Hand-over note after the visit to the regional police's bomb disposal unit

They want a small tracked bomb disposal robot with an arm and gripper. One officer carries it to the scene on foot and sends it in ahead. Their present machine needs a van and two people. Other forces buy through the same framework, so plan for 200 a year.

**Size and mass**
- 13 kg at most, ready to run.
- 520 mm wide at most, for coach and train gangways.
- Chassis packed for transport: 470 mm long at most, arm not counted.

**Work**
- Stairs up to 40°, with 180 mm risers, and 0.8 m/s on the level.
- Arm reach of at least 440 mm from its root. It lifts 2.3 kg at full stretch and 50 N drawn in.
- Grips objects up to 90 mm wide, pipes included, and keeps hold if power fails.
- Carries 100 N of equipment on its deck.
- The operator must see ahead, to the sides, behind and into the gripper, by day and night.
- Two hours' running.

**Safety.** If the operator presses stop or the radio link drops, all motion power must be off within a quarter of a second. The robot must then stay put, even on stairs, and the pictures must continue.

**Surroundings.** Outdoors, −15 to 50 °C. Body and battery to IP65; the arm must stand rain. It will drop off a stair now and then.

**Must fit**
- Accessories with MIL-STD-1913 rail mounts (21.2 mm rail, 5.25 mm slots at 10 mm pitch).
- The unit's chargers, which are for 25.2 V lithium packs. Packs are changed on site, in gloves.

**Money.** Works cost no more than 14,000 euros.

**Our side.** We are a precision machining and assembly firm. Two fitters build these with hand tools, so units must be built and tested on the bench first. Mould tools are bought outside, so each must earn its price.

**Design reasoning**

**What a staircase asks**

Stairs settle the chassis. At 40° with 180 mm risers the noses lie 180 / sin 40° = 280 mm apart. A plain tracked chassis that fills the 470 mm limit, with ends of 73.5 mm radius, has 323 mm between its end axles. That is little more than one pitch, so it would pitch over at nearly every step. I therefore take a short chassis with a 247.5 mm wheelbase and two flippers of 280.5 mm that swing about the front axle. Stretched out, the end axles are 528 mm apart, nearly two pitches. Folded back, the flippers lie beside the rear wheels.

On the level, long belts scrub in every turn. So four lugged tyres of 73.5 mm radius carry the robot there, and the belts, at 62 mm, hang clear. Wheels alone would let a stair nose rise between them to the hull. The belt meets the nose first, 19 mm below the hull floor.

At the 13 kg limit with 2.3 kg in the jaws, a 40° stair asks 15.3 × 9.81 × sin 40° × 0.0735 / 2 = 3.55 Nm a side. Each side gets a 70 W brushless motor with a 13:1 head and a 20:60 spur pair, 39:1 in all, rated at 3.6 Nm at the wheel. That gives 745°/s, or 0.95 m/s on the tyres. A spring-applied brake of 0.1 Nm holds 3.9 Nm there.

**One axle line for three jobs**

Wheel, main belt and flipper belt of a side share one hollow shaft, and the flippers' 12 mm cross shaft runs through both. Two flipper motors would let the flippers tilt singly, but a second 310 g motor with its gears and clutch goes against both mass and price. I accept that they move together.

Lifting the front of a 10 kg robot, with its mass over the front axle, asks 98 × 247.5 / 528 × 0.2805 = 12.9 Nm. The 30 W motor at 605:1 is rated at 13 Nm. A heavier robot asks more, up to 16.8 Nm at 13 kg, and is lifted in short spells only. A greased friction clutch slips at 23 Nm, so a fall on the flippers puts 23 / 2.2 = 10.5 Nm on a gearhead that stands 12. If one flipper takes all 23 Nm, the cross shaft sees about 76 MPa through its key seat.

For a drop I allow 1,430 N on one wheel, eleven times the weight of a 13 kg robot. The wheel's middle is 92 mm outboard of the inner bearing and the bearings are 29 mm apart, so the outer one sees 3.17 times that, 4,530 N. A 6905 has 4,550 N static. Two 5 mm dowels take this from the bearing carrier's 4 mm flange, on which they press with 113 MPa. I want metal behind them too, not filled nylon, so the lower hull is a tub milled from 6061, and the dowels go into it.

The upper hull has tiers, wells and bosses, so it is moulded in PA6-GF30; that the tool pays at 200 a year isn't shown yet. Its walls are 2.2 mm, and 4.2 mm under the arm. The joint torque of 28 Nm, tipping the arm's foot over the front edge of its flange, pulls at most 218 N on each rear M5 insert.

One moulded sprocket half serves sixteen times in each robot, 3,200 a year. It is PP-GF30, which takes up no water. Over the 165 mm of belt in half a turn, 35 °C of warming changes the length by 0.2 %, or 0.33 mm, and the teeth have about 0.7 mm of play.

**An arm that holds without power**

The links give 198 + 300 = 498 mm from the shoulder to the middle of the jaws. At full stretch 2.3 kg asks 11.2 Nm at the shoulder. Its drive is rated at 22 Nm, which leaves 10.8 Nm for the arm's own weight, or 4 kg at 270 mm.

Worms hold a load with no brake. But a worm wheel straight on the joint would carry 28 Nm / 16 mm = 1,750 N on module 1 teeth 8 mm wide, about 600 MPa at the root, and bronze fails there. I put two planetary stages, 11.1:1 together, between the wheel and the shaft. The teeth then see about 165 N. A cone clutch slips at 28 Nm at the shoulder and 20 Nm at the elbow. Both joints share their gears, shafts and caps; only the housings, the motors with their covers and the spring settings differ. That keeps down the variety to make and stock.

A pitching wrist would be handy. It would also put another half kilogram some 290 mm out, 1.4 Nm at the shoulder, and add a fifth arm drive to the price. I leave it out and keep an endless wrist roll, rated at 2 Nm. A 50 N load 30 mm off the roll axis asks 1.5 Nm.

In the gripper one worm drives two toothed sectors, and parallel links keep the fingers square from closed to 100 mm. Each jaw presses with 60 N. With rubber at a friction of 0.5, two jaws hold 60 N. A shallow V in each jaw keeps a pipe from swinging.

**Power, stop and cables**

The pack is 7S2P, 25.2 V and 7 Ah, or 176 Wh: 88 W over two hours. Computer, radio, cameras and lamps take about 23 W, and the rest is for motion. It sits on the rear deck under two captive knurled screws.

Two relays in series feed the motors. A watchdog drops each one 0.1 s after the computer's last pulse, and the computer pulses only while the link lives and stop is released. The 5 V supplies stay on, so the cameras and radio do too. Brakes hold tracks, flippers and roll; worms hold the arm and grip.

The arm's cable lies in loose turns round the shoulder and elbow shafts, which swing 181° and 270°. A slip ring serves the endless roll.

**Order of building**

The front axle is built on the bench, run there in a fixture, laid in the tub on dowels and screwed from below. Tray, electronics and shell follow, the shell on silicone gaskets with twelve M3 screws. Each belt is laid round its loose sprockets, and all three slide on together. Each arm joint's clutch is set by torque before its gears enter the barrel. The arm leaves the deck by four screws and one plug.

**Verdicts**

The changes named below are not yet in the model that follows; all of them hold up its release.

- Mass 13 kg: the budget is 10 kg, but my sum of the pieces is nearer 11.6 kg. Within the limit as drawn; to be weighed with the stronger motors and the other changes below.
- Carried by one officer: missed. It has no handle. It needs a carrying strap that clips to the tub and comes off before the robot drives, or the belts could catch it. The strap's points still have to be worked out, so that the robot hangs level and does not roll over.
- Width 520 mm: met, 466 mm over the flippers' tip screws.
- Packed length 470 mm: met, 418 mm with the belt tensioners fully out.
- Speed 0.8 m/s: met, 0.95 m/s.
- Stairs at 40°: to be tested. At the mass limit the climb alone takes 3.55 of the rated 3.6 Nm, so belt losses must come out of the 7 Nm peak. Whether it tips backwards there, also with a loaded deck, has to be worked out once it is weighed.
- Reach 440 mm: met, 498 mm, and still 472 mm with the jaws fully open.
- 2.3 kg at full stretch: within the joints' ratings if the arm's own weight, still to be found, asks at most 10.8 Nm at the shoulder and 13 − 6.8 = 6.2 Nm at the elbow, and only with the flippers lowered in front as outriggers. The middle of the jaws then lies only about 150 mm beyond the flipper belts. The computer limits the arm's forward reach until the flippers are down, and keeps them down while the arm is beyond that limit. Its value has to be worked out for 50 N in the jaws, once the robot is weighed.
- 50 N drawn in: missed as a steady load. The arm lifts it only in short spells, and with the flippers lowered. At 334 mm out it asks 16.7 Nm of the shoulder, which leaves 5.3 Nm of its rating for the arm's own weight. The elbow sees up to 15 Nm plus the forearm's weight, above its rated 13. Its clutch slips at 20, which leaves 5 Nm for that weight, or 3 kg at 170 mm. It cannot lift this continuously. The elbow needs the shoulder's motor and clutch setting, rated at 22 Nm against 15 + 5 = 20, and a longer fork. The 2 Nm left must also cover that fork, so the arm is to be weighed first. The jaws' 60 N of friction is a thin margin too, and is to be tested wet. The jaws must press harder, with motor, worm and sectors sized for what the wet pads need.
- Objects of 90 mm: the jaws open to 100 mm, but a long pipe of 90 mm is missed. In the V it reaches back to 90 mm from the palm's rear face, and the palm camera stands out to 101 mm. The camera must go back by more than 11 mm. Grip without power: the worm, at a lead angle of 4.6°, holds while friction stays above about 0.08; to be tested with shaking, as are the arm's at 4.8°. If they creep, their motors need brakes.
- 100 N on the deck: to be tested on the level, missed on a 40° stair. There the 13 kg robot with this load and 2.3 kg in the jaws asks (15.3 × 9.81 + 100) × sin 40° × 0.0735 / 2 = 5.9 Nm a side, more than the motors' rating and more than the brakes hold. The track motors must be rated for this and the belt losses, and room found for them.
- Views: met in layout, with cameras ahead, to both sides, behind, on the arm and under the palm, and white and infrared lamps in front, at both sides, behind and beside the arm's camera. The side cameras look out through the belts' loops, and folded flippers hide part of their view. Night pictures to the sides and rear, and from the palm camera, which has no lamp of its own, are to be tested. The side cameras have two lamps each: one alone would shine only 9° past the nearer wheel, where the camera sees 32°.
- Two hours: to be tested.
- Stop in 0.25 s: 0.1 s by the watchdog; to be tested with the relays' release and the time the computer takes to notice a lost link.
- Staying put on stairs: missed with a loaded deck, which asks 5.9 Nm a side. The brakes hold 3.9 Nm, against 3.55 Nm at the mass limit without that load; the grip on the noses is to be tested. Brakes of 0.3 Nm are needed: 0.3 × 39 = 11.7 Nm, twice what a loaded deck asks.
- IP65 for body and battery, and rain on the arm: to be tested. The link bars are only covered, not sealed.
- −15 to 50 °C: the belts' pitch allows it; the rest is to be tested.
- Stair drops: the outer bearing is at its limit at 1,430 N; to be tested. What a 180 mm drop puts on one wheel has to be worked out first; if it is more, the bearing must be larger.
- Rails: met, 21.2 mm wide with 5.25 mm slots at 10 mm. The two beside the deck stand on risers of 22 mm, level with it; down on the ledge they would take mounts only up to 29 mm wide. A side knock on a tall mount pulls at their M3 inserts, and is to be tested.
- 25.2 V packs: nominal voltage met, 7 × 3.6 V. Full, the pack has 29.4 V; whether the chargers end there and fit its plug is to be asked of the unit. A change needs no tools. Beside the pack there is room only for knurled heads of 6 mm, too small for gloves, so the screws have long shanks and heads of 16 mm that stand above it. Changing in gloves is to be tested.
- 14,000 euros: not costed. This sum, and each mould tool's price against 200 a year, must be worked out before release. One flipper motor, shared joint parts, the common sprocket half and no wrist pitch serve it.

One more weak spot: as a flipper folds back, its tip axle clears the rear tyre by 3 mm, and I estimate that peak belt pull takes 2.2 mm of that. The 0.8 mm left must also cover play and tolerances; if their sum is more, the flippers must stand further out. This needs an early test.

design.py (build123d, millimetres) builds the pieces and their assembly, and ends with product, the parts list, where each made piece names the folder of its shop programs. Its other words: bodies: what moves as one, the first standing still; joins: how the copies of a body hold; joints: a tree, each at 0 in the pose drawn; loops: pins that close a linkage; couples: gears, screws, belts and cables; rolls: how it runs on the floor; cables: drawn only; order: each copy with the way it comes from, and how far; show: about six seconds of the product at work; along: threaded on before the wire is fixed; carries: the load of its use; yearly: how many are made in a year; spec: the ratings, loads, sizes and flows of such a product; drives: what moves each axis; tools: tool points with their payload; tolerances: datums, sizes and fits that matter, by piece. Part 1 of 5:

FILE: design.py
"""Man-portable tracked bomb disposal robot: four lugged wheels, four ladder tracks, two flippers and a four-motion arm.

x runs across to the robot's left, y backward, z up. The front axle is at y = 0.
"""
from contextlib import contextmanager
from functools import cache
from itertools import pairwise
from math import acos, asin, atan2, cos, degrees, hypot, pi, radians, sin, sqrt, tan

from build123d import *


# ---- Standards
THREAD_PITCH = {2: 0.4, 2.5: 0.45, 3: 0.5, 4: 0.7, 5: 0.8, 6: 1.0}
CLEARANCE = {2: 2.4, 2.5: 2.9, 3: 3.4, 4: 4.5, 5: 5.5, 6: 6.6}
COUNTERBORE = {2: 4.4, 3: 6.2, 4: 8.0, 5: 9.5}
BEARINGS = {"684": (4, 9, 4), "688": (8, 16, 5), "698": (8, 19, 6), "6802": (15, 24, 5), "6804": (20, 32, 7), "6901": (12, 24, 6),
            "6902": (15, 28, 7), "6904": (20, 37, 9), "6905": (25, 42, 9)}  # all with rubber seals
WORM_BEARING, GRIP_BEARING = BEARINGS["688"], (6, 17, 6)  # the second is a 706 AC; the outer rings of both slide in H7 seats
SEATS = {size: round(outside - 0.01, 2) for size, (_, outside, _) in BEARINGS.items()}  # N7 in metal housings
KEY_DEPTHS = {3: (1.8, 1.4), 4: (2.5, 1.8)}  # DIN 6885: in the shaft, in the hub
CIRCLIPS = {15: (14.3, 1.0), 20: (19.0, 1.2)}  # DIN 471: groove diameter, thickness
END_FLOAT = 0.1  # keeps stacked tolerances from squeezing a bearing
LEAD_IN, SLIP_FIT, PRESS_FIT, DRAFT, BACKLASH, MILLED_CORNER = 0.4, 0.04, 0.02, 1.0, 0.08, 5.2
FINE_BACKLASH = 0.02  # of each gear of module 0.5
SQUARE_PLAY, FLAT_TOLERANCE = 0.06, 0.025  # of a driving square in its hole, and each way on the flats of both
DOWEL_D, DOWEL_LENGTH = 3, 8
SLIP_HOLES = {3: 3.03, 5: 5.05}  # stock oversize reamers: a pair of dowels is pressed into one piece, and slides into the other
DOWEL_DEPTH = DOWEL_LENGTH / 2 + 0.6  # of a blind hole, with room for the reamer's lead
LEAN, PIN_LEAN = tan(radians(DRAFT)), tan(radians(0.6))  # of moulded walls, and of cores and ribs

# ---- Tracks and wheels
AXLE_HEIGHT = 73
CLEAT_PITCH, CLEATS_A_TURN, TEETH_A_CLEAT = 33, 10, 6
BELT_R = CLEATS_A_TURN * CLEAT_PITCH / (2 * pi)
WHEELBASE, FLIPPER_LENGTH, FLIPPER_ANGLE = 7.5 * CLEAT_PITCH, 8.5 * CLEAT_PITCH, 6
BELT_THICK, BELT_TOOTH, STRAND, CLEAT_WIDTH, CLEAT_R, WINDOW_R = 2, 1.3, (4.5, 12.5), 29, 62, 57.5
CORD_WIDTH, CORD_THICK = 6, 0.6  # the tension band in each strand
RIB_R, RIB_HALF, RIM_INNER_R, SPROCKET_HALF = 56, 4, 48.2, 12.5
PEGS, PEG_R, PEG_D = 20, 48.1, 3.6
BOSSES, BOSS_CIRCLE_R, BOSS_D, BOSS_FLOOR = 10, 27, 10, 4
PILOT_D, PILOT_LENGTH, HUB_FLANGE_D, HUB_FLANGE = 28, 7, 62, 5
MATE_R, MATE_D, MATE_ANGLE = 20, 4, 18  # the pins and holes by which two sprocket halves find each other
DOG_D, DOG_LENGTH = 6, 7  # five on each hub stand in the wells of its sprocket
SEAT_PRESS = 0.08  # interference of a bearing's outer ring in a bored plastic seat
WHEEL_R, WHEEL_WIDTH, WHEEL_HUB, WHEEL_WEB, WHEEL_WALL = 62, 45, 39, 20, 1.8
TYRE_R, LUG_R, LUGS, LUG_ANGLE = 64.5, 73.5, 10, 8
MAIN_TRACK_X, FLIPPER_TRACK_X = 121.5, 202.5
WHEEL_X = MAIN_TRACK_X + SPROCKET_HALF + HUB_FLANGE

# ---- Flippers
PLATE_X, PLATE_THICK, PLATE_FLOOR, PLATE_RIM = 220, 10, (1.5, 5), 8
ROOT_R, TIP_R, WAIST_R = 50, 34.5, 425
PLATE_RIBS, PLATE_RIB, BAY_CORNERS, BAY_BLEND = (90, 141, 193, 240), 3.2, (4, 3, 3, 3, 6), 1.5
FLANGE_D, FLANGE_SCREWS, FLANGE_SCREW_R = 77, 6, 28
SPINE_SPAN, SPINE_DEPTH, SPINE_WALL = (60, 221), 15, 1.8
SPINE_LAP_SPAN, SPINE_LAP, SPINE_TONGUE, SPINE_TONGUE_TOP = (17.5, 264), 2.2, (3, 4.3), 5  # the tongue's flanks are from the plate's edge
PLATE_THIN_FLOOR, PLATE_THIN_SPANS = 2, ((-ROOT_R, 14), (SPINE_SPAN[0] + 4, SPINE_SPAN[1] - 4))  # behind the flange and inside the spine
TIP_TRAVEL = 2  # the tip axle slides this far each way to tension the track

# ---- Hull; heights are from the axle
HULL_HALF, NOSE_Y, NOSE_CORNER_Y, NOSE_HALF, HULL_BOTTOM, SEAM = 96, -60, -48, 40, -43, 0.6
TUB_WALL, TUB_FLOOR, CHIN, SHELL_WALL, THICK_WALL, SEAM_SEAT = 2.5, 1.8, 25, 2.2, 4.2, 5
SHELL_BLEND, ROOT_BLEND = SHELL_WALL / 2, 0.8  # in the corners between moulded walls, and at the roots of bosses and ribs
CHIN_STEP, CHIN_STEP_HALVES = 4, (77, 77, 77, 60, 42)
LEDGE, POD_HALF, PLINTH, PLINTH_HALF, DECK, DECK_HALF, DECK_END, SHELF = 58, 42, 73, 52, 80, 76, 274, 90
HUMP_SPAN, SCOOP_DEPTH = (100, 168), 2
POD_FACES, PANE = ((-58.5, 13), (-50, 43), (-22, LEDGE)), (72, 27)
SEAM_SCREWS = [(s * x, y) for s in (1, -1) for x, y in ((82, -45), (89.5, 62), (89.5, 104), (89.5, 146), (89.5, 214), (82, WHEELBASE + 45))]
SEAM_HOLE = 3.8  # wide, for the scatter of the shell's shrinkage over its length
DECK_RAIL = (88.5, 180)
NOSE_WELL, NOSE_WELL_ENDS, NOSE_WELL_FLOOR = 11, ((81, -43.5), (77, -38)), 14  # the oval mouth over each front screw
SWITCH_AT, SOCKET_AT, SOCKET_FLANGE = (-76, 18), (-16, 64), (18, 2.5)
SIDE_CAMERA, REAR_CAMERA_Z, NOSE_LAMP_X, VENT_X, CAMERA_PORT, LAMP_PORT = (125, 26), 62, 22, 45, 20.2, 14.2
SIDE_LAMPS, REAR_LAMP = (-42, 42), -22  # along the wall from their cameras, clear of the seam screws' bosses
BATTERY, BATTERY_Y, BATTERY_SEAM, BATTERY_LUGS, BATTERY_FOOT, BATTERY_CROWN = (138, 80, 44), 244, -20, ((70.5, 0), (-70.5, 0)), 8, 3
CELL_PACK = (131, 73, 38)  # 7 x 2 cells of 18.6 x 65.3 in their wrap, with the protection board across their ends
BATTERY_FLOOR, BATTERY_PLUG_Y, BATTERY_PEGS, BATTERY_PEG = 2.7, -8, ((45, 14), (-45, 14)), (6, 4)
PEG_SEAT, PEG_FLOOR, PEG_TRAVEL = BATTERY_PEG[0] + 0.3, SHELF - BATTERY_PEG[1] - 0.5, 0.8
BATTERY_LIP_GAP, FERRULE_D, FERRULE_BORE = 0.25, 5.5, 4  # the glue's gap on each side of the lip; each captive screw floats in its ferrule
KNOB_D, KNOB_SPAN = 16, (BATTERY[2] + 3, BATTERY[2] + 12)  # the captive screws' heads stand above the pack, where a glove can turn them
KEEL_HALF, KEEL_DEPTH, KEEL_WALL, KEEL_END = 13, 9.5, 2, -38.5  # under the battery, for its plug's nut and leads
BATTERY_PLUG_LENGTH, PLUG_GUARD = 6.5, (22.5, 18.6, 7.5)  # the guard's outside, bore and length
BATTERY_PLUG_AT, SOCKET_WELL = (0, BATTERY_Y + BATTERY_PLUG_Y), PLUG_GUARD[0] + 1
BATTERY_SOCKET_Z = SHELF - KEEL_DEPTH - BATTERY_PLUG_LENGTH - SOCKET_FLANGE[1]
ANTENNA, ANTENNAS = (50, 10, 1), ((0, 158, 0), (32, 129, 90))  # under the hump's roof, crossed

# ---- Front axle; x from the centre line
CROSS_D, CROSS_END, CROSS_SEAL = 12, 225, (16, 3)
HOLLOW_D, HOLLOW_BORE, HOLLOW_SPAN, HOLLOW_SHOULDER, SEAL_LAND = 20, 14, (64.5, 203), 83, 24
INNER_BEARING_X, OUTER_BEARING_X = 65, 94  # a wheel's load comes 3.2 times on the outer one: its 4,550 N bear 1,430 N on one wheel
GEAR_PLATE_X, TRACK_MOTOR_X, MOTOR_PLATE_X, PLATE_FOOT = (66, 74), 70, (28, 34), -36
GEAR_PLATE_SCREWS, GEAR_PLATE_DOWELS, MOTOR_PLATE_SCREWS, MOTOR_PLATE_DOWELS = (-1, 39), (9, 23), (-17, 31), (-7, 21)
SPUR_MODULE, PINION_TEETH, TRACK_TEETH, FLIPPER_TEETH = 1, 20, 60, 44
TRACK_CENTRES = SPUR_MODULE * (PINION_TEETH + TRACK_TEETH) / 2
FLIPPER_CENTRES, FLIPPER_MOTOR_ANGLE = SPUR_MODULE * (PINION_TEETH + FLIPPER_TEETH) / 2, 70
GEARHEAD_CIRCLE_R, GEARHEAD_SHAFT, TRACK_MOTOR_D, TRACK_MOTOR_LENGTH, FLIPPER_MOTOR_LENGTH = 13, 8, 43, 69, 90
PINION_SPAN, PINION_TEETH_SPAN, TRACK_PINION_SPAN, TRACK_PINION_TEETH_SPAN = (3.6, 24.6), (11.5, 23.5), (3.6, 15), (6, 14)  # from the gearhead's face
BRIDGE_LEG_R, BRIDGE_PILOT, BRIDGE_PILOT_D = 20.5, 2, 8
CARRIER_D, CARRIER_X, CARRIER_SCREW_R, CARRIER_FLANGE_D, CARRIER_END, LIP_SEAL = 48, 86, 29, 66, 108.2, (32, 4)
CARRIER_DOWEL, CARRIER_DOWEL_ANGLE = (5, 12), 20
SLEEVE_LENGTH, CLUTCH_X, CLUTCH_LENGTH, CLUTCH_D, CLUTCH_FLATS = 32, 35, 28, 20, 17
CLUTCH_FLANGE, LINING_D, LINING_THICK, FLIPPER_GEAR_FACE, PRESSURE_PLATE_THICK, FLIPPER_SPRING_HEIGHT = 4.5, 40, 1, 10, 3, 2.45
PRESSURE_PLATE_AT = CLUTCH_FLANGE + FLIPPER_GEAR_FACE + 2 * LINING_THICK
CLUTCH_THREAD = PRESSURE_PLATE_AT + PRESSURE_PLATE_THICK + 1
IDLER_BOLTS, IDLER_TRAVEL, IDLER_RIB = ((-14, -14), (14, -14)), 4, 3

# ---- Electronics
TRAY_Z, TRAY_THICK, TRAY_HALF, TRAY_SPAN = -34, 1, 76, (74, 266)
TRAY_SCREWS = [(x, y) for x in (-68, 68) for y in (126, 198)]
SERVO_DRIVE, SERVO_DRIVES = (32, 44, 14), [(x, 98) for x in (-54, -18, 18, 54)]
COMPUTER, COMPUTER_AT, RADIO, RADIO_AT = (70, 56, 18), (-36, 236), (60, 56, 14), (38, 236)
UNIT_SCREW_Y = 16
DUMP_RESISTOR, DUMP_RESISTOR_AT = (16, 21, 5), TRAY_SCREWS[2]  # over a wide post of the tub, which takes its heat
POWER_BOARD, POWER_BOARD_AT, BOARD_THICK = (124, 82), (0, 162), 1.6
POWER_BOARD_HOLES = [(x, y) for x in (-57, 57) for y in (-36, 36)]
POWER_PLUGS = {"battery": (20, 34), "switch": (-20, 34), "stop": (-41, 35), "computer": (-55, 13), "cameras": (-55, -3), "radio": (55, 13),
               "arm": (-55, -22), "dump": (55, -22), **{k: (x, -34) for k, x in enumerate((-39, -13, 13, 39))}}
ARM_BOARD = ((-17.5, -31), (-3, -31), (-3, -11, 1), (17.5, -11), (17.5, 13), (-17.5, 13))  # it steps round the roll motor
ARM_BOARD_HOLES, ARM_BOARD_Z, ARM_BOARD_POST = ((-13.5, 9), (13.5, 9)), 11.5, 14
ARM_PLUGS = {"supply": (12, -7.6), "signals": (12, -0.5), "head": (0, 9.1), "roll": (0.5, -7.6), "elbow": (-10.5, -27.5), "slip ring": (0.5, 9.6)}

# ---- Arm
SHOULDER_AT, LINK_LENGTH, LINK_LEAN, FOREARM_DIP = (10, 182), 198, 21, 31
LINK_X, LINK_THICK, LINK_COVER, LINK_ENDS, LINK_WAIST_R = 41, 13, 3, (17, 14.5), 800
LINK_COVER_SCREWS = ((-11, 0), (24, 9.6), (24, -9.6), (LINK_LENGTH - 14, 8.6), (LINK_LENGTH - 14, -8.6))
BUMPER_SPAN = (20, 104)
LINK_BEVEL, WRIST_BEVEL, ROCKER_BEVEL = 1.2, 1.5, 1
BARREL_R, BARREL_HALF, CAP_THREAD, CAP_PITCH = 20.5, 38.5, 37, 1
BARREL_BORE, LAND_BORE, CAP_THREAD_SPAN, CAP_PILOT = CAP_THREAD - CAP_PITCH, 34.6, (BARREL_HALF - 8, BARREL_HALF - 3.3), (37.5, 1.8)
FOOT_Z, FOOT_THICK, FOOT_SPAN, TAIL_HALF, TAIL_END = -36, 9, (-5, 48), 30, 82
TAIL_PORT = 26  # the tap, and then the motor in its adapter, go in through it
FOOT_SCREWS, FOOT_DOWELS = [(x, y) for x in (-46, 46) for y in (24, 41)], ((-46, 8), (46, 8))
WORM_X, WORM_MODULE, WORM_D, WHEEL_TEETH, WHEEL_FACE = 14, 1, 12, 32, 8
WORM_DROP = (WORM_D + WORM_MODULE * WHEEL_TEETH) / 2
WORM_HALF, WORM_BACKLASH, WORM_SHOULDER, WORM_BOX, WORM_BOX_HALF, WORM_THREAD, ADAPTER_THREAD = 7.5, 0.06, 11, 25, 14.5, 17, 25
WORM_END = WORM_SHOULDER + WORM_BEARING[2]
JOINT_SHAFT_D, JOINT_SHOULDER, JOINT_END, JOINT_SQUARE, JOINT_BORE, JOINT_ENCODER_WIDTH = 17, 33, 50, 12, 8, 4
CONE_D, CONE_TAPER, WHEEL_BOSS, CLUTCH_PITCH, WHEEL_HUB_THREAD, WHEEL_HUB_END = 16, 1 / 3, 0.5, 1.5, 21, 28.2  # the slip clutch
WHEEL_BORE, WHEEL_OUTSIDE = 22, 35  # of the worm wheel
JOINT_SPRING_HEIGHTS = {"shoulder": 1.58, "elbow": 1.68}  # 390 and 280 N; each nut is set by the torque at which the greased cone slips
JOINT_MOTOR_D, JOINT_MOTOR_FACE, JOINT_MOTOR_LENGTHS, JOINT_MOTOR_SCREW_R = 22, WORM_END + 3, {"shoulder": 60, "elbow": 52}, 8.5
ADAPTER_END, MOTOR_CAP, ELBOW_LEAD_BACK = JOINT_MOTOR_FACE + JOINT_MOTOR_LENGTHS["elbow"], (24, 7, 1), 1.5  # the cap's bore, depth and wall
FORK_X, FORK_LENGTH, FORK_SCREW_R = 27, 92, 7
WRIST_SPAN, WRIST_WEB, WRIST_TOP, WRIST_BOTTOM, WRIST_HALF, WRIST_WAIST = (76, 130), (116, 120), 32, -34, 28, 24
WRIST_SCREWS = ((-21, 25), (21, 25), (-16, -24), (16, -24))
WRIST_COVER_SCREWS = [(s * x, z) for s in (1, -1) for x, z in ((19, 28.5), (21.2, -5), (14.5, -29))]
WRIST_GASKET, WRIST_GAP, FORK_SCREW = 1, 0.8, (4, 8, 4.6)  # the last: a screw's shoulder, its length, and how much of that is in the fork
WRIST_DOWELS = ((-21.5, -20), (21.5, -20))
WRIST_ROOF, WRIST_ROOF_STEP = (25, 24), 90.5  # the ceiling over the board, and beyond it under the rail's blind threads
ROLL_Z, ROLL_FACE, PALM_Y = 12, 146, 150
ROLL_MODULE, ROLL_TEETH, ROLL_PINION_TEETH, ROLL_PINION_FACE, PINION_BEARING_GAP, ROLL_MOTOR_ANGLE = 0.5, 70, 18, 6, 0.3, 18
ROLL_CENTRES = ROLL_MODULE * (ROLL_TEETH + ROLL_PINION_TEETH) / 2
ROLL_MOTOR_AT = (ROLL_CENTRES * sin(radians(ROLL_MOTOR_ANGLE)), ROLL_Z - ROLL_CENTRES * cos(radians(ROLL_MOTOR_ANGLE)))
GRIP_MOTOR_LENGTH, ROLL_MOTOR_LENGTH, HAND_MOTOR_PILOT, HAND_MOTOR_SCREW_R, MOTOR_SLEEVE_D = 56, 70, 6, 6, 20
FORK_CABLE_AT, ARM_CABLE_AT, HEAD_CABLE_AT, MOTOR_CABLE_AT = (22, 3), (13, 8), (0, 19.5), (-12, 12)
TRUNK, ENCODER_LEAD, HEAD_LEAD, ELBOW_LEAD, RIBBON = 3, 1.2, 4, 2, 0.6  # over their sheaths
TWIN_BORES = ((TRUNK, 1), (ENCODER_LEAD, -2.2))  # where these two lie in one bush
GROMMET = (-1, (10, 0), (8, 2), (10, 3))
FOOT_POCKET_Z, FOOT_CABLE_AT = -21, (-22, 13)  # the bush by which the leads leave the shoulder's barrel
SHAFT_BUSH_X, SHAFT_BUSH_LENGTH = -45.5, 4  # seals each joint shaft's bore and holds the trunk

# ---- Two planetary stages in one ring, between each worm wheel and its joint's shaft; along x
PLANET_MODULE, SUN_TEETH, PLANET_TEETH, PLANET_FACE, PLANET_PIN, PLANET_COUNTS = 0.5, 27, 18, 7, 4, (3, 5)
RING_TEETH, PLANET_R = SUN_TEETH + 2 * PLANET_TEETH, PLANET_MODULE * (SUN_TEETH + PLANET_TEETH) / 2
STAGE_RATIO = 1 + RING_TEETH / SUN_TEETH
PLANET_PIN_SEAT = PLANET_PIN - PRESS_FIT  # the size of a stock press-fit reamer
PLANET_PLAY, SUN_BORE, SUN_SOCKET, PLANET_CARRIER_D, JOINT_FLANGE = 0.2, 9, 3.5, 30, 5
STAGE_LENGTH = PLANET_FACE + 2 * PLANET_PLAY + SUN_SOCKET
STAGE_X = (0, -STAGE_LENGTH)  # where each stage's planets begin
FLANGE_X = STAGE_X[1] - PLANET_PLAY - JOINT_FLANGE
RING_SPAN, RING_PIN_X = (FLANGE_X - PLANET_PLAY, PLANET_FACE + PLANET_PLAY), -PLANET_PLAY - SUN_SOCKET / 2
RING_PIN_R = PLANET_CARRIER_D / 2 + 0.6
WHEEL_BUSH, STUB_SQUARE, STUB_GRIP = (12, 14, 1.5), 7, 12  # the bush's outside, its length and its flange
STUB_X = WHEEL_HUB_END + WHEEL_BUSH[2] + END_FLOAT

# ---- Gripper; from the palm's rear face, on the roll axis
PALM_HALF, PALM_STEP, PALM_END, PALM_FRONT, PALM_HEIGHTS = 20, 48, 77, 16.5, (-27, 22)
GRIP_MODULE, GRIP_WORM_D, SECTOR_TEETH, SECTOR_FACE = 0.8, 10, 25, 7.8
GRIP_WORM_END, GRIP_JOURNAL = WORM_SHOULDER + GRIP_BEARING[2], GRIP_BEARING[0] + 0.01  # m6; a shim sets the pair's play
CRANK_AT = ((GRIP_WORM_D + GRIP_MODULE * SECTOR_TEETH) / 2, 59)
ROCKER_OFFSET, GRIP_LINK, GRIP_ANGLE, GRIP_OPENING = (17, -10), 48, 12, 100
PIN_D, CRANK_D, CRANK_SQUARE, FINGER_HALF, ROCKER_HALF, THIN_LINK = 4, 8, 6.4, 8, 16, (17, 20)
TAPER_START, TAPER_ANGLE = 58, 5
GRIP_FACE, FINGER_LENGTH, JAW_SPAN, JAW_SCREW, JAW_HALF, PAD_THICK = -8, 101, (26, 62), (13, 44), 11, 2
VEE_SLOPE, VEE_HALF, PAD_SPAN = 20, 14, (1.4, 14.4)  # the jaws' V for pipes; a pad lies on each flank
PALM_CAP_SCREWS, PALM_CAMERA_Z, PALM_SEAM_Z, PALM_NOTCHES = ((0, 11.5), (0, -11.5)), -27, -6, range(24, 45, 4)
GRIP_MOTOR_FACE, GRIP_MOTOR_BORE, SECTOR_SLOT, SLIP_RING_END = 38.5, 17.5, (13, 4.1), WRIST_WEB[1] + 7
PALM_POCKET, PALM_POCKET_Z, LEAD_WAY = (13.5, 7, 41), (-15, -10.5), (5, 24, -6)  # half width, and along y; two depths; half width, end, depth
PALM_COVER_SCREWS, PALM_COVER_THICK, PALM_LEAD_AT, GRIPPER_SOCKET_AT = ((0, 3.5), (0, 44.5)), 1.5, (8, -22.5), (0, 32)

# ---- Rails (MIL-STD-1913) and camera head
RAIL_WIDTH, RAIL_NECK, RAIL_HEIGHT, RAIL_SLOT, RAIL_PITCH, RAIL_LENGTH = 21.2, 15.6, 9.4, 5.25, 10, 55
RAIL_SCREWS, RAIL_SEAT, RAIL_Y = ((0, -10), (0, 10)), 3.4, 103
RAIL_RISE = DECK - LEDGE  # of the two rails beside the deck
HEAD_AT, HEAD_DIP, HEAD_SEAMS, HEAD_LENGTH, HEAD_WALL, HEAD_FOOT = (123, 83), 9, (-10, -66), 73, 2.5, -31
LENS_D, LAMP_D, LAMP_X, EAR_SCREW_X, HEAD_CAP_SCREW_X, HEAD_LEAD_AT = 22, 15, 34, 45.5, 26, (-14, 9)
HEAD_RIDGE, HEAD_GASKET, HEAD_GAP = (24, 0.8), 0.5, 0.4
HEAD_CAP_GASKET, HEAD_CAP_GAP, HEAD_CAP_STOP = 1.5, 1, 7  # the last: a land round each of the cap's screws
HEAD_CAP_FACE = HEAD_SEAMS[1] - HEAD_CAP_GAP
MOUNT_SPAN, MOUNT_SCREWS, CLAMP_Y = (68, 113), ((0, 80), (0, 102)), RAIL_Y - 1.5 * RAIL_PITCH  # the lever bears between two slots
DOVETAIL_PLAY, MOUNT_HALF, CROSS_BOLT_AT = 0.05, 19, (RAIL_Y, WRIST_TOP + RAIL_HEIGHT - 0.1)  # the bolt lies in the middle slot


# ---------------------------------------------------------------- Sketches

def ring_of(count, radius, start=0):
    return [(radius * cos(radians(start + 360 * k / count)), radius * sin(radians(start + 360 * k / count))) for k in range(count)]


def both_sides(*half):
    """The corners of an outline that is symmetric about x = 0, from those of its right half."""
    return [*half, *((-x, *rest) for x, *rest in reversed(half) if x)]


def outline(*corners):
    """A polygon through corners (x, y) or (x, y, radius)."""
    with BuildSketch() as sketch:
        Polygon(*(c[:2] for c in corners), align=None)
        for x, y, radius in (c for c in corners if len(c) > 2 and c[2] > 0):
            fillet(sketch.vertices().sort_by_distance((x, y, 0))[0], radius)
    return sketch.sketch


def oblong(x0, x1, y0, y1, radius=0):
    return outline((x0, y0, radius), (x1, y0, radius), (x1, y1, radius), (x0, y1, radius))


def discs(points, d):
    with BuildSketch() as sketch:
        with Locations(*points):
            Circle(d / 2)
    return sketch.sketch


def disc(d, at=(0, 0)):
    return discs([at], d)


def slot(a, b, width):
    with BuildSketch() as sketch:
        SlotCenterPoint(((a[0] + b[0]) / 2, (a[1] + b[1]) / 2), b, width)
    return sketch.sketch


def square(size, radius):
    return oblong(-size / 2, size / 2, -size / 2, size / 2, radius)


def blended(sketch, *near):
    """The sketch with the hollow corners near these points rounded, as a mill leaves them."""
    with BuildSketch() as result:
        add(sketch)
        for at in near:
            fillet(result.vertices().sort_by_distance((*at, 0))[0], MILLED_CORNER)
    return result.sketch


def waisted(r0, r1, length, waist_r, inset=0):
    """Two round ends joined by hollow arcs."""
    r0, r1, waist_r = r0 - inset, r1 - inset, waist_r + inset
    cx = ((waist_r + r0) ** 2 - (waist_r + r1) ** 2 + length ** 2) / (2 * length)
    centre = Vector(cx, sqrt((waist_r + r0) ** 2 - cx ** 2))
    a, b = centre.normalized() * r0, Vector(length, 0) + (centre - Vector(length, 0)).normalized() * r1
    with BuildSketch() as sketch:
        with BuildLine():
            ThreePointArc((a.X, -a.Y), (-r0, 0), a)
            ThreePointArc(a, (cx, centre.Y - waist_r), b)
            ThreePointArc(b, (length + r1, 0), (b.X, -b.Y))
            ThreePointArc((b.X, -b.Y), (cx, waist_r - centre.Y), (a.X, -a.Y))
        make_face()
    return sketch.sketch


def involute(module, teeth, backlash=BACKLASH, addendum=1, dedendum=1.25):
    """A 20 degree gear with a tooth on +x."""
    pitch_r, pressure = module * teeth / 2, radians(20)
    base_r, tip_r, root_r = pitch_r * cos(pressure), pitch_r + addendum * module, pitch_r - dedendum * module
    roll = lambda r: tan(acos(min(base_r / r, 1))) - acos(min(base_r / r, 1))
    half = lambda r: (pi * module / 2 - backlash) / (2 * pitch_r) + roll(pitch_r) - roll(r)
    with BuildSketch() as sketch:
        with BuildLine():
            for k in range(teeth):
                at = lambda r, way, n=k: (r * cos(2 * pi * n / teeth + way * half(r)), r * sin(2 * pi * n / teeth + way * half(r)))
                ThreePointArc(at(root_r, -1), at(pitch_r, -1), at(tip_r, -1))
                Line(at(tip_r, -1), at(tip_r, 1))
                ThreePointArc(at(tip_r, 1), at(pitch_r, 1), at(root_r, 1))
                Line(at(root_r, 1), at(root_r, -1, k + 1))
        make_face()
    return sketch.sketch


# ---------------------------------------------------------------- Features, used inside BuildPart
# A sketch for axis "X" is drawn in (y, z), for "Y" in (x, z), for "Z" in (x, y); a and b lie along the axis.

AXES = {"X": Vector(1, 0, 0), "Y": Vector(0, 1, 0), "Z": Vector(0, 0, 1)}


def plane_at(axis, a):
    return {"X": Plane.YZ.offset(a), "Y": Plane.XZ.offset(-a), "Z": Plane.XY.offset(a)}[axis]


def pad(sketch, a, b, axis="Z", mode=Mode.ADD):
    extrude(plane_at(axis, a) * sketch, amount=abs(b - a), dir=AXES[axis] * (1 if b > a else -1), mode=mode)


def pocket(sketch, a, b, axis="Z"):
    pad(sketch, a, b, axis, Mode.SUBTRACT)


def sloped(first, a, last, b, mode=Mode.ADD):
    """A ruled loft along z between two sketches."""
    loft([Plane.XY.offset(a) * first, Plane.XY.offset(b) * last], ruled=True, mode=mode)


def frame(origin, x, z):
    return Plane(origin, x_dir=x, z_dir=z).location


def rod(d, a, b, place):
    """A cylinder along the z of any place."""
    return place * Pos(0, 0, min(a, b)) * Solid.make_cylinder(d / 2, abs(b - a))


def cones(points, d0, d1, a, b, axis="Z", mode=Mode.SUBTRACT):
    way = AXES[axis] * (1 if b > a else -1)
    add([Solid.make_cone(d0 / 2, d1 / 2, abs(b - a), Plane(plane_at(axis, a).from_local_coords(p), z_dir=way)) for p in points], mode=mode)


def holes(points, d, a, b, axis="Z"):
    pocket(discs(points, d), a, b, axis)


def seats(points, d, a, b, axis="Z"):
    """Fitting bores with a lead-in at a."""
    holes(points, d, a, b, axis)
    cones(points, d + 2 * LEAD_IN, d, a, a + (LEAD_IN if b > a else -LEAD_IN), axis)


def tapped(points, m, a, b, axis="Z"):
    """Blind threads from a to b; the tap drill goes two pitches further."""
    holes(points, m, a, b, axis)
    holes(points, m - THREAD_PITCH[m], b, b + THREAD_PITCH[m] * (2 if b > a else -2), axis)


def countersunk(points, m, a, b, axis="Z"):
    holes(points, CLEARANCE[m], a, b, axis)
    depth = (2.24 * m - CLEARANCE[m]) / 2
    cones(points, 2.24 * m, CLEARANCE[m], a, a + (depth if b > a else -depth), axis)


def counterbored(points, m, a, floor, b, axis="Z"):
    holes(points, CLEARANCE[m], a, b, axis)
    holes(points, COUNTERBORE[m], a, floor, axis)


def spun(*corners, mode=Mode.ADD):
    """Revolves the corners (r, z) about z."""
    revolve(Plane.XZ * outline(*corners), Axis.Z, mode=mode)


def turned(start, outside, bore=(), lead_in=LEAD_IN):
    """A stepped round along z from start: outside and bore list (diameter, end of that step). Ends and deep steps get lead-ins."""
    def flank(steps, way):
        corners, z = [], start
        for k, (d, end) in enumerate(steps):
            for at, inward, n in ((z, 1, k - 1), (end, -1, k + 1)):
                proud = way * (d - steps[n][0]) / 2 if 0 <= n < len(steps) else lead_in * 9
                if d and lead_in and proud > 3 * lead_in and end - z > 3 * lead_in:
                    corners += [(d / 2 - way * lead_in, at), (d / 2, at + inward * lead_in)][::inward]
                else:
                    corners.append((d / 2, at))
            z = end
        return corners
    spun(*flank(outside, 1), *reversed(flank(bore or [(0, outside[-1][1])], -1)))


def bevel(part, size, axis, end):
    """Chamfers the outlines of the faces at this end (0 or -1) of a part."""
    chamfer([edge for face in part.faces().group_by(axis)[end] for edge in face.outer_wire().edges()], size)


def keyseat(shaft_d, width, length, z):
    """A DIN 6885 seat on +x of a shaft along z."""
    pocket(slot((0, z - (length - width) / 2), (0, z + (length - width) / 2), width - PRESS_FIT), shaft_d / 2 - KEY_DEPTHS[width][0], shaft_d, "X")


def keyway(bore_d, width, a, b):
    pocket(oblong(0, bore_d / 2 + KEY_DEPTHS[width][1], -width / 2 - 0.02, width / 2 + 0.02), a, b)


def circlip_groove(d, z):
    """Two steps of a shaft: up to z, and the DIN 471 groove after it."""
    return [(d, z), (CIRCLIPS[d][0], z + CIRCLIPS[d][1] + 0.1)]


def worm_thread(module, pitch_d):
    """Cuts a right-hand single start whose tooth stands on +y at z = 0."""
    lead, flank = pi * module, tan(radians(20))
    root, top = pitch_d / 2 - 1.25 * module, pitch_d / 2 + module + 0.3
    gap = lambda r: lead / 4 + WORM_BACKLASH / 2 + (r - pitch_d / 2) * flank
    section = Plane.XZ * outline((root, -gap(root)), (top, -gap(top)), (top, gap(top)), (root, gap(root)))
    turn = Solid.sweep(section.face(), Wire(Edge.make_helix(lead, lead, pitch_d / 2)), is_frenet=True)
    count = int(WORM_HALF / lead) + 2
    for k in range(-count, count):
        add(Pos(0, 0, (k + 0.25) * lead) * turn, mode=Mode.SUBTRACT)


def helical(sketch, module, worm_d, teeth, face):
    """Teeth about z = 0 that lean by the worm's lead angle."""
    twist = degrees(face * (module / worm_d) / (module * teeth / 2))
    loft([Location((0, 0, way * face / 2), (0, 0, way * twist / 2)) * sketch.face() for way in (-1, 1)], ruled=True)


# ---------------------------------------------------------------- Hull

def hull_plan(inset=0):
    nose = [(NOSE_HALF, NOSE_Y + inset, 60 - inset), (HULL_HALF - inset, NOSE_CORNER_Y + 0.8 * inset, 10 - inset)]
    return outline(*both_sides(*nose, *((x, WHEELBASE - y, r) for x, y, r in reversed(nose))))


@cache
def hull_opening():
    """The room inside the seam, between the screw bosses and the thick walls at the axles."""
    wall, thick = HULL_HALF - TUB_WALL, CARRIER_X
    nose = [(NOSE_HALF, NOSE_Y + TUB_WALL, 50), (77, -49.4, MILLED_CORNER), (77, -39, 3), (thick, -39, MILLED_CORNER)]
    side = [(thick, 32, 6), (wall, 39, 6)]
    for y in sorted({y for _, y in SEAM_SCREWS})[1:-2]:
        side += [(wall, y - 11, 6), (thick - 1, y - 3, 6), (thick - 1, y + 3, 6), (wall, y + 11, 6)]
    side += [(wall, 202, 6), (thick, 209, 6)]
    return outline(*both_sides(*nose, *side, *((x, WHEELBASE - y, r) for x, y, r in reversed(nose))))


def seam_stops(grow=0):
    """A land beside each seam screw, on which the shell comes down when the gasket is squeezed by a fifth."""
    outward = lambda x, y: (0 if x > 0 else 180) if 0 < y < WHEELBASE else (90 if y > 0 else -90)
    return Sketch([Location((x, y, 0), (0, 0, outward(x, y))) * oblong(-grow, 3.8 + grow, -3 - grow, 3 + grow).face() for x, y in SEAM_SCREWS])


def carrier_screws(upper):
    return [p for p in ring_of(4, CARRIER_SCREW_R, 45) if (p[1] > 0) == upper]


def carrier_dowels():
    """They take the upward load of a carrier into the tub."""
    return [ring_of(1, CARRIER_SCREW_R, angle)[0] for angle in (-CARRIER_DOWEL_ANGLE, 180 + CARRIER_DOWEL_ANGLE)]


def plate_feet():
    """Where the gear plates and the flipper motor plate are screwed to the tub."""
    return [(s * sum(GEAR_PLATE_X) / 2, y) for s in (1, -1) for y in GEAR_PLATE_SCREWS] + [(sum(MOTOR_PLATE_X) / 2, y) for y in MOTOR_PLATE_SCREWS]


def plate_dowels():
    return [(s * sum(GEAR_PLATE_X) / 2, y) for s in (1, -1) for y in GEAR_PLATE_DOWELS] + [(sum(MOTOR_PLATE_X) / 2, y) for y in MOTOR_PLATE_DOWELS]


def make_tub():
    floor = HULL_BOTTOM + TUB_FLOOR
    with BuildPart() as tub:
        pad(hull_plan(), HULL_BOTTOM, -SEAM)
        chin = [(NOSE_Y, HULL_BOTTOM + CHIN), (NOSE_Y + CHIN, HULL_BOTTOM)]
        pad(outline((NOSE_Y, 0), *chin, *((WHEELBASE - y, z) for y, z in reversed(chin)), (WHEELBASE - NOSE_Y, 0)), -HULL_HALF, HULL_HALF, "X", Mode.INTERSECT)
        # The inside follows the chin and the tail in steps
        pocket(hull_opening(), floor + CHIN_STEP * (len(CHIN_STEP_HALVES) + 1), 0)
        for k, half in enumerate(CHIN_STEP_HALVES, 1):
            pocket(oblong(-half, half, -34 - k * CHIN_STEP, WHEELBASE + 34 + k * CHIN_STEP, MILLED_CORNER), floor + k * CHIN_STEP, 0)
        pocket(hull_opening() & (oblong(-CARRIER_X, CARRIER_X, -34, WHEELBASE + 34, MILLED_CORNER) + oblong(-HULL_HALF, HULL_HALF, 0, WHEELBASE)), floor, 0)
        for s in (1, -1):  # each gear plate's pad runs into the thick wall, which takes the inner bearing's load
            (y0, y1), x0, x1, r = GEAR_PLATE_SCREWS, GEAR_PLATE_X[0] - 1, GEAR_PLATE_X[1] + 1, MILLED_CORNER
            plan = [(x0, y0 - 5, 4), (CARRIER_X, y0 - 5, r), (CARRIER_X, y0 - 12, 0), (CARRIER_X + 1, y0 - 12, 0), (CARRIER_X + 1, 27, 0), (CARRIER_X, 27, 0),
                    (CARRIER_X, 20, r), (x1, 20, r), (x1, y1 + 5, 4), (x0, y1 + 5, 4)]
            pad(outline(*((s * x, y, radius) for x, y, radius in plan)), floor, PLATE_FOOT)
        pad(slot(*((sum(MOTOR_PLATE_X) / 2, y) for y in MOTOR_PLATE_SCREWS), 10), floor, PLATE_FOOT)
        countersunk(plate_feet(), 3, HULL_BOTTOM, PLATE_FOOT)
        holes(plate_dowels(), DOWEL_D, PLATE_FOOT, PLATE_FOOT - DOWEL_DEPTH)
        pad(discs(TRAY_SCREWS, 9), floor, TRAY_Z)
        pad(Pos(*DUMP_RESISTOR_AT) * oblong(-6, 6, -5, 14, 4), floor, TRAY_Z)
        tapped(TRAY_SCREWS, 3, TRAY_Z, TRAY_Z - 5.8)
        tapped(SEAM_SCREWS, 3, -SEAM, -SEAM - 8)
        for s in (1, -1):
            holes([(0, 0)], CARRIER_D, s * HULL_HALF, s * (CARRIER_X - 1), "X")
            tapped(carrier_screws(False), 3, s * HULL_HALF, s * (HULL_HALF - 7), "X")
            holes(carrier_dowels(), CARRIER_DOWEL[0] - PRESS_FIT, s * HULL_HALF, s * (HULL_HALF + 3.4 - CARRIER_DOWEL[1]), "X")
            for y, z in IDLER_BOLTS:  # a rib behind each bolt keeps its thread blind
                rib = [(CARRIER_X + 1, 13, 0), (CARRIER_X, 13, 0), (CARRIER_X, 8, 6), (CARRIER_X - IDLER_RIB, 3.5, 4)]
                pad(outline(*((s * x, WHEELBASE + y + u, r) for x, u, r in [*rib, *((x, -u, r) for x, u, r in reversed(rib))])), floor, z + 5)
            tapped([(WHEELBASE + y, z) for y, z in IDLER_BOLTS], 5, s * HULL_HALF, s * (HULL_HALF - 9.4), "X")
            low = HULL_BOTTOM + 2.5
            for span in ((-31, -8, low, -26), (20, 31, low, -26), (WHEELBASE - 36, WHEELBASE + 31, low, -22), (WHEELBASE - 7, WHEELBASE + 7, -19.5, -6)):
                pocket(oblong(*span, 4.2), s * HULL_HALF, s * (CARRIER_X + 2), "X")  # behind the sprockets
    return tub.part


def make_gasket(front):
    """Silicone sheet, 1.5 thick in a seam of 1.2."""
    span = (NOSE_Y - 1, -CARRIER_D / 2) if front else (CARRIER_D / 2, WHEELBASE - NOSE_Y + 1)
    with BuildPart() as gasket:
        pad((hull_plan() - hull_opening()) & oblong(-HULL_HALF - 1, HULL_HALF + 1, *span), -0.75, 0.75)
        holes(SEAM_SCREWS, CLEARANCE[3], -1, 1)
        pocket(seam_stops(0.3), -1, 1)
    return gasket.part


def make_nose_gasket():
    return make_gasket(True)


def make_main_gasket():
    return make_gasket(False)


def storey(plan, top, edge=0):
    """One tier of the shell, with draft from its plan at the seam."""
    with BuildPart() as tier:
        extrude(Plane.XY.offset(SEAM) * plan, amount=top - SEAM, dir=(0, 0, 1), taper=DRAFT)
        if edge:
            fillet(tier.edges().group_by(Axis.Z)[-1], edge)
    return tier.part


def blend_roots(part, radius):
    """Rounds the corners that the last feature made with what was there, but for those in the seam."""
    fillet([edge for edge in part.edges(Select.NEW) if edge.bounding_box().max.Z > 2 * SEAM], radius)


def deck_plan(inset, side):
    """With a bay in front for the shoulder's tail."""
    bay, flank = TAIL_HALF + 1 + inset, DECK_HALF - inset - side
    return outline(*both_sides((bay, SHOULDER_AT[0] + TAIL_END + 4 + inset, 4 + inset), (bay, 60 + inset, 8 - inset),
                               (PLINTH_HALF + 6 - inset, 60 + inset, 8 - inset), (flank, 112, 60), (flank, DECK_END - inset, 8 - inset)))


def shell_form(wall, blend=True):
    """The shell's outside, or with a wall the room inside it. blend: with the foot of each tier rounded."""
    w, thick = wall, wall * THICK_WALL / SHELL_WALL
    nose = [(NOSE_Y - 5, 0), (NOSE_Y - 5, 10 - 1.2 * w), (0, 48 - 1.2 * w, 30)]
    (y0, z0), (y1, z1), (y2, z2) = POD_FACES
    plan = lambda half, front, back, radius, inset: oblong(inset - half, half - inset, front + inset, back - inset, radius - inset)
    edge = lambda outside: max(outside - w, SHELL_BLEND)
    half = (DECK_HALF - KEEL_HALF - 3) / 2
    tiers = [storey(plan(HULL_HALF - 0.5, 2, 232, 7, w), LEDGE - w, edge(2)),
             storey(plan(PLINTH_HALF, -2, 110, 5, w - PLINTH * LEAN), PLINTH - thick, SHELL_BLEND),
             storey(deck_plan(w - DECK * LEAN, thick - w), DECK - w, edge(4)),
             storey(plan(45, *HUMP_SPAN, 10, w - SHELF * LEAN), SHELF - w, edge(3)),
             # The battery's keel lies between the two halves of its shelf
             *(storey(Pos(s * (DECK_HALF - 1 - half), 0) * plan(half, 216, DECK_END - 1, 7, w - SHELF * LEAN), SHELF - w, edge(1.5)) for s in (1, -1))]
    with BuildPart() as pod:
        add(storey(hull_plan(w) & plan(POD_HALF, 2 * NOSE_Y, 20, 4, w), LEDGE))
        pad(outline((y0 + w, 0), (y0 + w, z0), (y1 + w, z1 - 0.6 * w), (y2 + 0.3 * w, z2 - w), (20, z2 - w), (20, 0)), -POD_HALF, POD_HALF, "X",
            Mode.INTERSECT)
        if w:
            fillet([e for e in pod.edges() if e.center().Z > z0 and e.center().Y < 0 and abs(e.center().X) > POD_HALF / 2], SHELL_BLEND)
    with BuildPart() as form:
        add(storey(hull_plan(w), LEDGE))
        pad(outline(*nose, *((WHEELBASE - y, *rest) for y, *rest in reversed(nose))), -HULL_HALF - 1, HULL_HALF + 1, "X", Mode.INTERSECT)
        fillet([e for e in form.edges() if e.bounding_box().min.Z > 5 and abs(e.center().X) + abs(e.center().Y - WHEELBASE / 2) / 2 > 88 - w], edge(4))
        for tier in tiers:
            add(tier)
            if blend:
                blend_roots(form, SHELL_BLEND)
        add(pod.part)
        if not w:
            blend_roots(form, SHELL_BLEND)
    return form.part


def nose_panes():
    """The two faces of the nose pod, z outward."""
    return [frame((0, (a[0] + b[0]) / 2, (a[1] + b[1]) / 2), (1, 0, 0), (0, a[1] - b[1], b[0] - a[0])) for a, b in zip(POD_FACES, POD_FACES[1:])]


def rear_port(x):
    return frame((x, DECK_END + (DECK + SEAM - REAR_CAMERA_Z) * LEAN, REAR_CAMERA_Z), (1, 0, 0), (0, 1, LEAN))


def hull_ports():
    """The side and rear camera ports, z outward."""
    y, z = SIDE_CAMERA
    return [*(frame((s * (HULL_HALF - (z - SEAM) * LEAN), y, z), (0, 1, 0), (s, 0, LEAN)) for s in (1, -1)), rear_port(0)]


def hull_lamps():
    """For each side and rear lamp its camera's port, and how far along the wall it lies from that."""
    left, right, rear = hull_ports()
    return [*((port, x) for port in (left, right) for x in SIDE_LAMPS), (rear, REAR_LAMP)]


NOSE_LAMPS = [pane * Pos(x, 0, 0) for pane in nose_panes() for x in (-NOSE_LAMP_X, NOSE_LAMP_X)]


def deck_rail_screws():
    return [(s * DECK_RAIL[0], DECK_RAIL[1] + y) for s in (1, -1) for _, y in RAIL_SCREWS]


def on_shoulder(points):
    return [(x, y + SHOULDER_AT[0]) for x, y in points]


def on_battery(points):
    return [(x, y + BATTERY_Y) for x, y in points]


def scoop_outline():
    """The arch in each side of the deck."""
    return outline((104, LEDGE + 3, 1), (112, LEDGE + 12, 12), (160, DECK - 2, 200), (208, LEDGE + 15, 6), (208, LEDGE + 3, 1))


def shell_ports():
    """The holes that are drilled after moulding, with their diameters."""
    return [*((port, CAMERA_PORT) for port in (*hull_ports(), nose_panes()[0])), *((port, LAMP_PORT) for port in NOSE_LAMPS),
            *((port * Pos(x, 0, 0), LAMP_PORT) for port, x in hull_lamps()), (rear_port(VENT_X), 8.3)]


def drafted(points, d, a, b, mode=Mode.SUBTRACT):
    """Bosses or cores that widen from this diameter at a toward b."""
    cones(points, d, d + 2 * abs(b - a) * PIN_LEAN, a, b, mode=mode)


def nose_wells(grow=0):
    return [slot(*((s * x, y) for x, y in NOSE_WELL_ENDS), NOSE_WELL + 2 * grow) for s in (1, -1)]


def wall_bosses(points, d, a, b):
    """Drafted bosses from a up to b, each of which runs out to the nearest wall."""
    outward = lambda x, y: (1.1 * x, y) if 0 < y < WHEELBASE else (x, y + (12 if y > 0 else -12))
    with BuildPart(mode=Mode.PRIVATE) as bosses:
        for at in points:
            sloped(slot(at, outward(*at), d), a, slot(at, outward(*at), d + 2 * (b - a) * PIN_LEAN), b)
    return bosses.part


def carrier_swell(s, z):
    """The wall is thicker round each bearing carrier, and again behind its screws."""
    end, screw = CARRIER_FLANGE_D / 2, carrier_screws(True)[0][0]
    swell = both_sides((end + 5, 0), (end - 2, THICK_WALL, 4), (screw + 5.5, THICK_WALL, 3), (screw + 2, 6, 3), (screw - 2, 6, 3), (screw - 5.5, THICK_WALL, 3))
    return outline(*((s * (HULL_HALF - wall - z * LEAN), y, *radius) for y, wall, *radius in swell))

def shell_room():
    """With the bosses and ribs that stand in it."""
    with BuildPart() as room:
        add(shell_form(SHELL_WALL))
        for s in (1, -1):
            sloped(carrier_swell(s, 0), 0, carrier_swell(s, LEDGE), LEDGE, Mode.SUBTRACT)
            blend_roots(room, ROOT_BLEND)
        add([wall_bosses(SEAM_SCREWS, 10, 0, LEDGE), wall_bosses(deck_rail_screws(), 8, LEDGE - 9, LEDGE),
             wall_bosses(on_battery(BATTERY_LUGS), 8, SHELF - 10, SHELF), wall_bosses(on_shoulder(FOOT_SCREWS), 11, PLINTH - 15, PLINTH),
             wall_bosses(on_shoulder(FOOT_DOWELS), 9, PLINTH - 15, PLINTH)], mode=Mode.SUBTRACT)
        blend_roots(room, ROOT_BLEND)
        drafted(on_battery(BATTERY_PEGS), 11, PEG_FLOOR - SHELL_WALL, SHELF)
        blend_roots(room, ROOT_BLEND)
        drafted([BATTERY_PLUG_AT], SOCKET_WELL + 2 * SHELL_WALL, BATTERY_SOCKET_Z - SHELL_WALL, DECK)
        blend_roots(room, ROOT_BLEND)
        ribs = [outline((y - 1, LEDGE + 1), (y + 1, LEDGE + 1), (y + 1.2, PLINTH), (y - 1.2, PLINTH)) for _, y in on_shoulder([*FOOT_SCREWS[:2], FOOT_DOWELS[0]])]
        pocket(Sketch() + ribs, -PLINTH_HALF - 2, PLINTH_HALF + 2, "X")
        blend_roots(room, ROOT_BLEND)
        for low, high in zip(nose_wells(SHELL_WALL), nose_wells(SHELL_WALL + 0.6)):
            sloped(low, NOSE_WELL_FLOOR - SHELL_WALL, high, LEDGE, Mode.SUBTRACT)
    return room.part


@cache
def shell_moulding():
    with BuildPart() as shell:
        add(shell_form(0))
        for s in (1, -1):
            pad(disc(CARRIER_FLANGE_D + 1) & oblong(-99, 99, SEAM, 99), s * (HULL_HALF - 2), s * HULL_HALF, "X")
            with BuildPart(mode=Mode.SUBTRACT) as scoop:
                pad(scoop_outline(), s * (DECK_HALF - SCOOP_DEPTH), s * (DECK_HALF + 1), "X")
                fillet(scoop.edges().group_by(Axis.X)[0 if s > 0 else -1], ROOT_BLEND)
        drafted(SEAM_SCREWS, 6.4, SEAM_SEAT, LEDGE + 1)
        for low, high in zip(nose_wells(), nose_wells(0.6)):
            sloped(low, NOSE_WELL_FLOOR, high, LEDGE, Mode.SUBTRACT)
        for s in (1, -1):
            holes([(0, 0)], CARRIER_D + 0.1, s * HULL_HALF, s * CARRIER_X, "X")
            holes(carrier_screws(True), 4, s * HULL_HALF, s * (HULL_HALF - 4.6), "X")
        holes(on_shoulder(FOOT_SCREWS), 6, PLINTH, PLINTH - 12)
        holes(on_shoulder(FOOT_DOWELS), 4.2, PLINTH, PLINTH - 12)
        holes(deck_rail_screws(), 4, LEDGE, LEDGE - 7)
        holes(on_battery(BATTERY_LUGS), 4, SHELF, SHELF - 8)
        # One of the battery's pegs stands in a hole and the other in a slot, which takes up the scatter of their distance
        (x, y), held = on_battery(BATTERY_PEGS)
        seat = lambda z: slot((x - PEG_TRAVEL, y), (x + PEG_TRAVEL, y), PEG_SEAT + 2 * (z - PEG_FLOOR) * PIN_LEAN)
        sloped(seat(PEG_FLOOR), PEG_FLOOR, seat(SHELF), SHELF, Mode.SUBTRACT)
        drafted([held], PEG_SEAT, PEG_FLOOR, SHELF)
        holes([SWITCH_AT], 16.3, LEDGE, LEDGE - 9)
        holes([SOCKET_AT, BATTERY_PLUG_AT], 14.3, DECK, LEDGE)
        drafted([BATTERY_PLUG_AT], SOCKET_WELL, BATTERY_SOCKET_Z, DECK)
        add(shell_room(), mode=Mode.SUBTRACT)
        pad(seam_stops(), -SEAM, SEAM)
        holes(SEAM_SCREWS, SEAM_HOLE, -SEAM, SEAM_SEAT)
    return shell.part


def make_hull_shell():
    with BuildPart() as shell:
        add(shell_moulding())
        add([rod(d, -2 * SHELL_WALL, 1, port) for port, d in shell_ports()], mode=Mode.SUBTRACT)
    return shell.part


def make_nose_window():
    """One is bonded to each face of the nose pod."""
    with BuildPart() as pane:
        pad(oblong(-PANE[0] / 2, PANE[0] / 2, -PANE[1] / 2, PANE[1] / 2, 3), 0, 1.5)
    return pane.part


def unit_screws():
    return [(x, y + way * UNIT_SCREW_Y) for x, y in (*SERVO_DRIVES, COMPUTER_AT, RADIO_AT) for way in (-1, 1)]


def board_posts():
    return [(POWER_BOARD_AT[0] + x, POWER_BOARD_AT[1] + y) for x, y in POWER_BOARD_HOLES]


def make_tray():
    """Carries the electronics and leads their heat into the tub."""
    with BuildPart() as tray:
        pad(oblong(-TRAY_HALF, TRAY_HALF, *TRAY_SPAN, 6), 0, TRAY_THICK)
        pocket(oblong(-51, 51, 124, 202, 8), 0, TRAY_THICK)
        holes(TRAY_SCREWS + unit_screws(), CLEARANCE[3], 0, TRAY_THICK)
        holes(board_posts(), 4.2, 0, TRAY_THICK)
    return tray.part


def make_power_board():
    """Fuses, two stop relays with watchdogs, a switched precharge, a brake chopper and three 5 V converters."""
    with BuildPart() as board:
        pad(oblong(-POWER_BOARD[0] / 2, POWER_BOARD[0] / 2, -POWER_BOARD[1] / 2, POWER_BOARD[1] / 2), 0, BOARD_THICK)
        holes(POWER_BOARD_HOLES, 3.2, 0, BOARD_THICK)
    return board.part


def keel_plan(inset=0):
    half, radius = KEEL_HALF - inset, KEEL_HALF - 0.5 - inset
    return outline(*both_sides((half, KEEL_END + inset, 4 - inset), (half, BATTERY_PLUG_Y + half, radius)))


def battery_section(half, low, high, radius):
    """Its top is arched."""
    return outline(*both_sides((half, low, radius), (half, high, radius), (0, high + BATTERY_CROWN, 1100)))


def battery_form():
    """The leads lie in the keel, from the plug to the pads of the pack's protection board, which stand clear of the case until the cap goes on."""
    width, depth, height = BATTERY
    with BuildPart() as form:
        pad(battery_section(width / 2, 0, height - 0.5, 7), -depth / 2, depth / 2, "Y")
        fillet(form.edges().group_by(Axis.Y)[0] + form.edges().group_by(Axis.Y)[-1], 4)
        pad(keel_plan(), -KEEL_DEPTH, BATTERY_FLOOR)
        pocket(battery_section(CELL_PACK[0] / 2 + 0.3, BATTERY_FLOOR, BATTERY_FLOOR + CELL_PACK[2] + 0.1, 8), -CELL_PACK[1] / 2 - 0.3, CELL_PACK[1] / 2 + 0.3, "Y")
        pocket(keel_plan(KEEL_WALL), KEEL_WALL - KEEL_DEPTH, BATTERY_FLOOR)
    return form.part


def battery_lip(grow):
    keel = KEEL_HALF - KEEL_WALL / 2 + grow
    return (battery_section(BATTERY[0] / 2 - 1.5 + grow, 1.3 - grow, BATTERY[2] - 1.8 + grow, 7)
            + oblong(-keel, keel, KEEL_WALL / 2 - KEEL_DEPTH - grow, BATTERY_FLOOR))


def make_battery_case():
    with BuildPart() as case:
        add(battery_form())
        pocket(oblong(-99, 99, -99, 99), -99, BATTERY_SEAM - 3, "Y")
        pocket(oblong(-99, 99, -99, 99) - battery_lip(-BATTERY_LIP_GAP / 2), -99, BATTERY_SEAM + 0.4, "Y")
        for x, y in BATTERY_LUGS:  # a strap down each side ends in the foot that is screwed to the deck
            s = 1 if x > 0 else -1
            pad(outline((s * 66.5, 0), (s * 75, 0), (s * 75, BATTERY_FOOT, 1.5), (s * 70.5, BATTERY_FOOT + 2), (s * 70.5, BATTERY[2] + 1, 7), (s * 52, BATTERY[2] + 1),
                        (s * 52, BATTERY[2] - 1), (s * 66.5, BATTERY[2] - 1, 5)), y - 11, y + 11, "Y")
        holes(BATTERY_LUGS, FERRULE_D, 0, BATTERY_FOOT)
        holes(BATTERY_LUGS, 6.8, BATTERY_FOOT, BATTERY[2] + 2)
        # Two pegs, off the middle, seat the case one way round and keep side loads from its plug
        pad(discs(BATTERY_PEGS, BATTERY_PEG[0]), 0, 1 - BATTERY_PEG[1])
        cones(BATTERY_PEGS, BATTERY_PEG[0], BATTERY_PEG[0] - 2, 1 - BATTERY_PEG[1], -BATTERY_PEG[1], mode=Mode.ADD)
        # The plug's flange and nut clamp the keel's floor, and a guard stands 1 beyond it
        pad(disc(PLUG_GUARD[0], (0, BATTERY_PLUG_Y)), -KEEL_DEPTH, 0.8 - KEEL_DEPTH - PLUG_GUARD[2])
        cones([(0, BATTERY_PLUG_Y)], PLUG_GUARD[0], PLUG_GUARD[0] - 1.2, 0.8 - KEEL_DEPTH - PLUG_GUARD[2], -KEEL_DEPTH - PLUG_GUARD[2], mode=Mode.ADD)
        holes([(0, BATTERY_PLUG_Y)], PLUG_GUARD[1], -KEEL_DEPTH, -KEEL_DEPTH - PLUG_GUARD[2])
        holes([(0, BATTERY_PLUG_Y)], 14.3, -KEEL_DEPTH, 0)
    return case.part


def make_battery_cap():
    with BuildPart() as cap:
        add(battery_form())
        pocket(oblong(-99, 99, -99, 99), BATTERY_SEAM - 0.4, 99, "Y")
        pocket(battery_lip(BATTERY_LIP_GAP / 2), BATTERY_SEAM - 3, 99, "Y")
    return cap.part


# ---------------------------------------------------------------- Track and flipper drives

def gearhead_screws():
    return ring_of(4, GEARHEAD_CIRCLE_R, 45)


def track_motor_screws():
    """Three of the gearhead's four: the last lies behind the gear."""
    return [(x, y) for x, y in ring_of(4, GEARHEAD_CIRCLE_R) if x > -1]
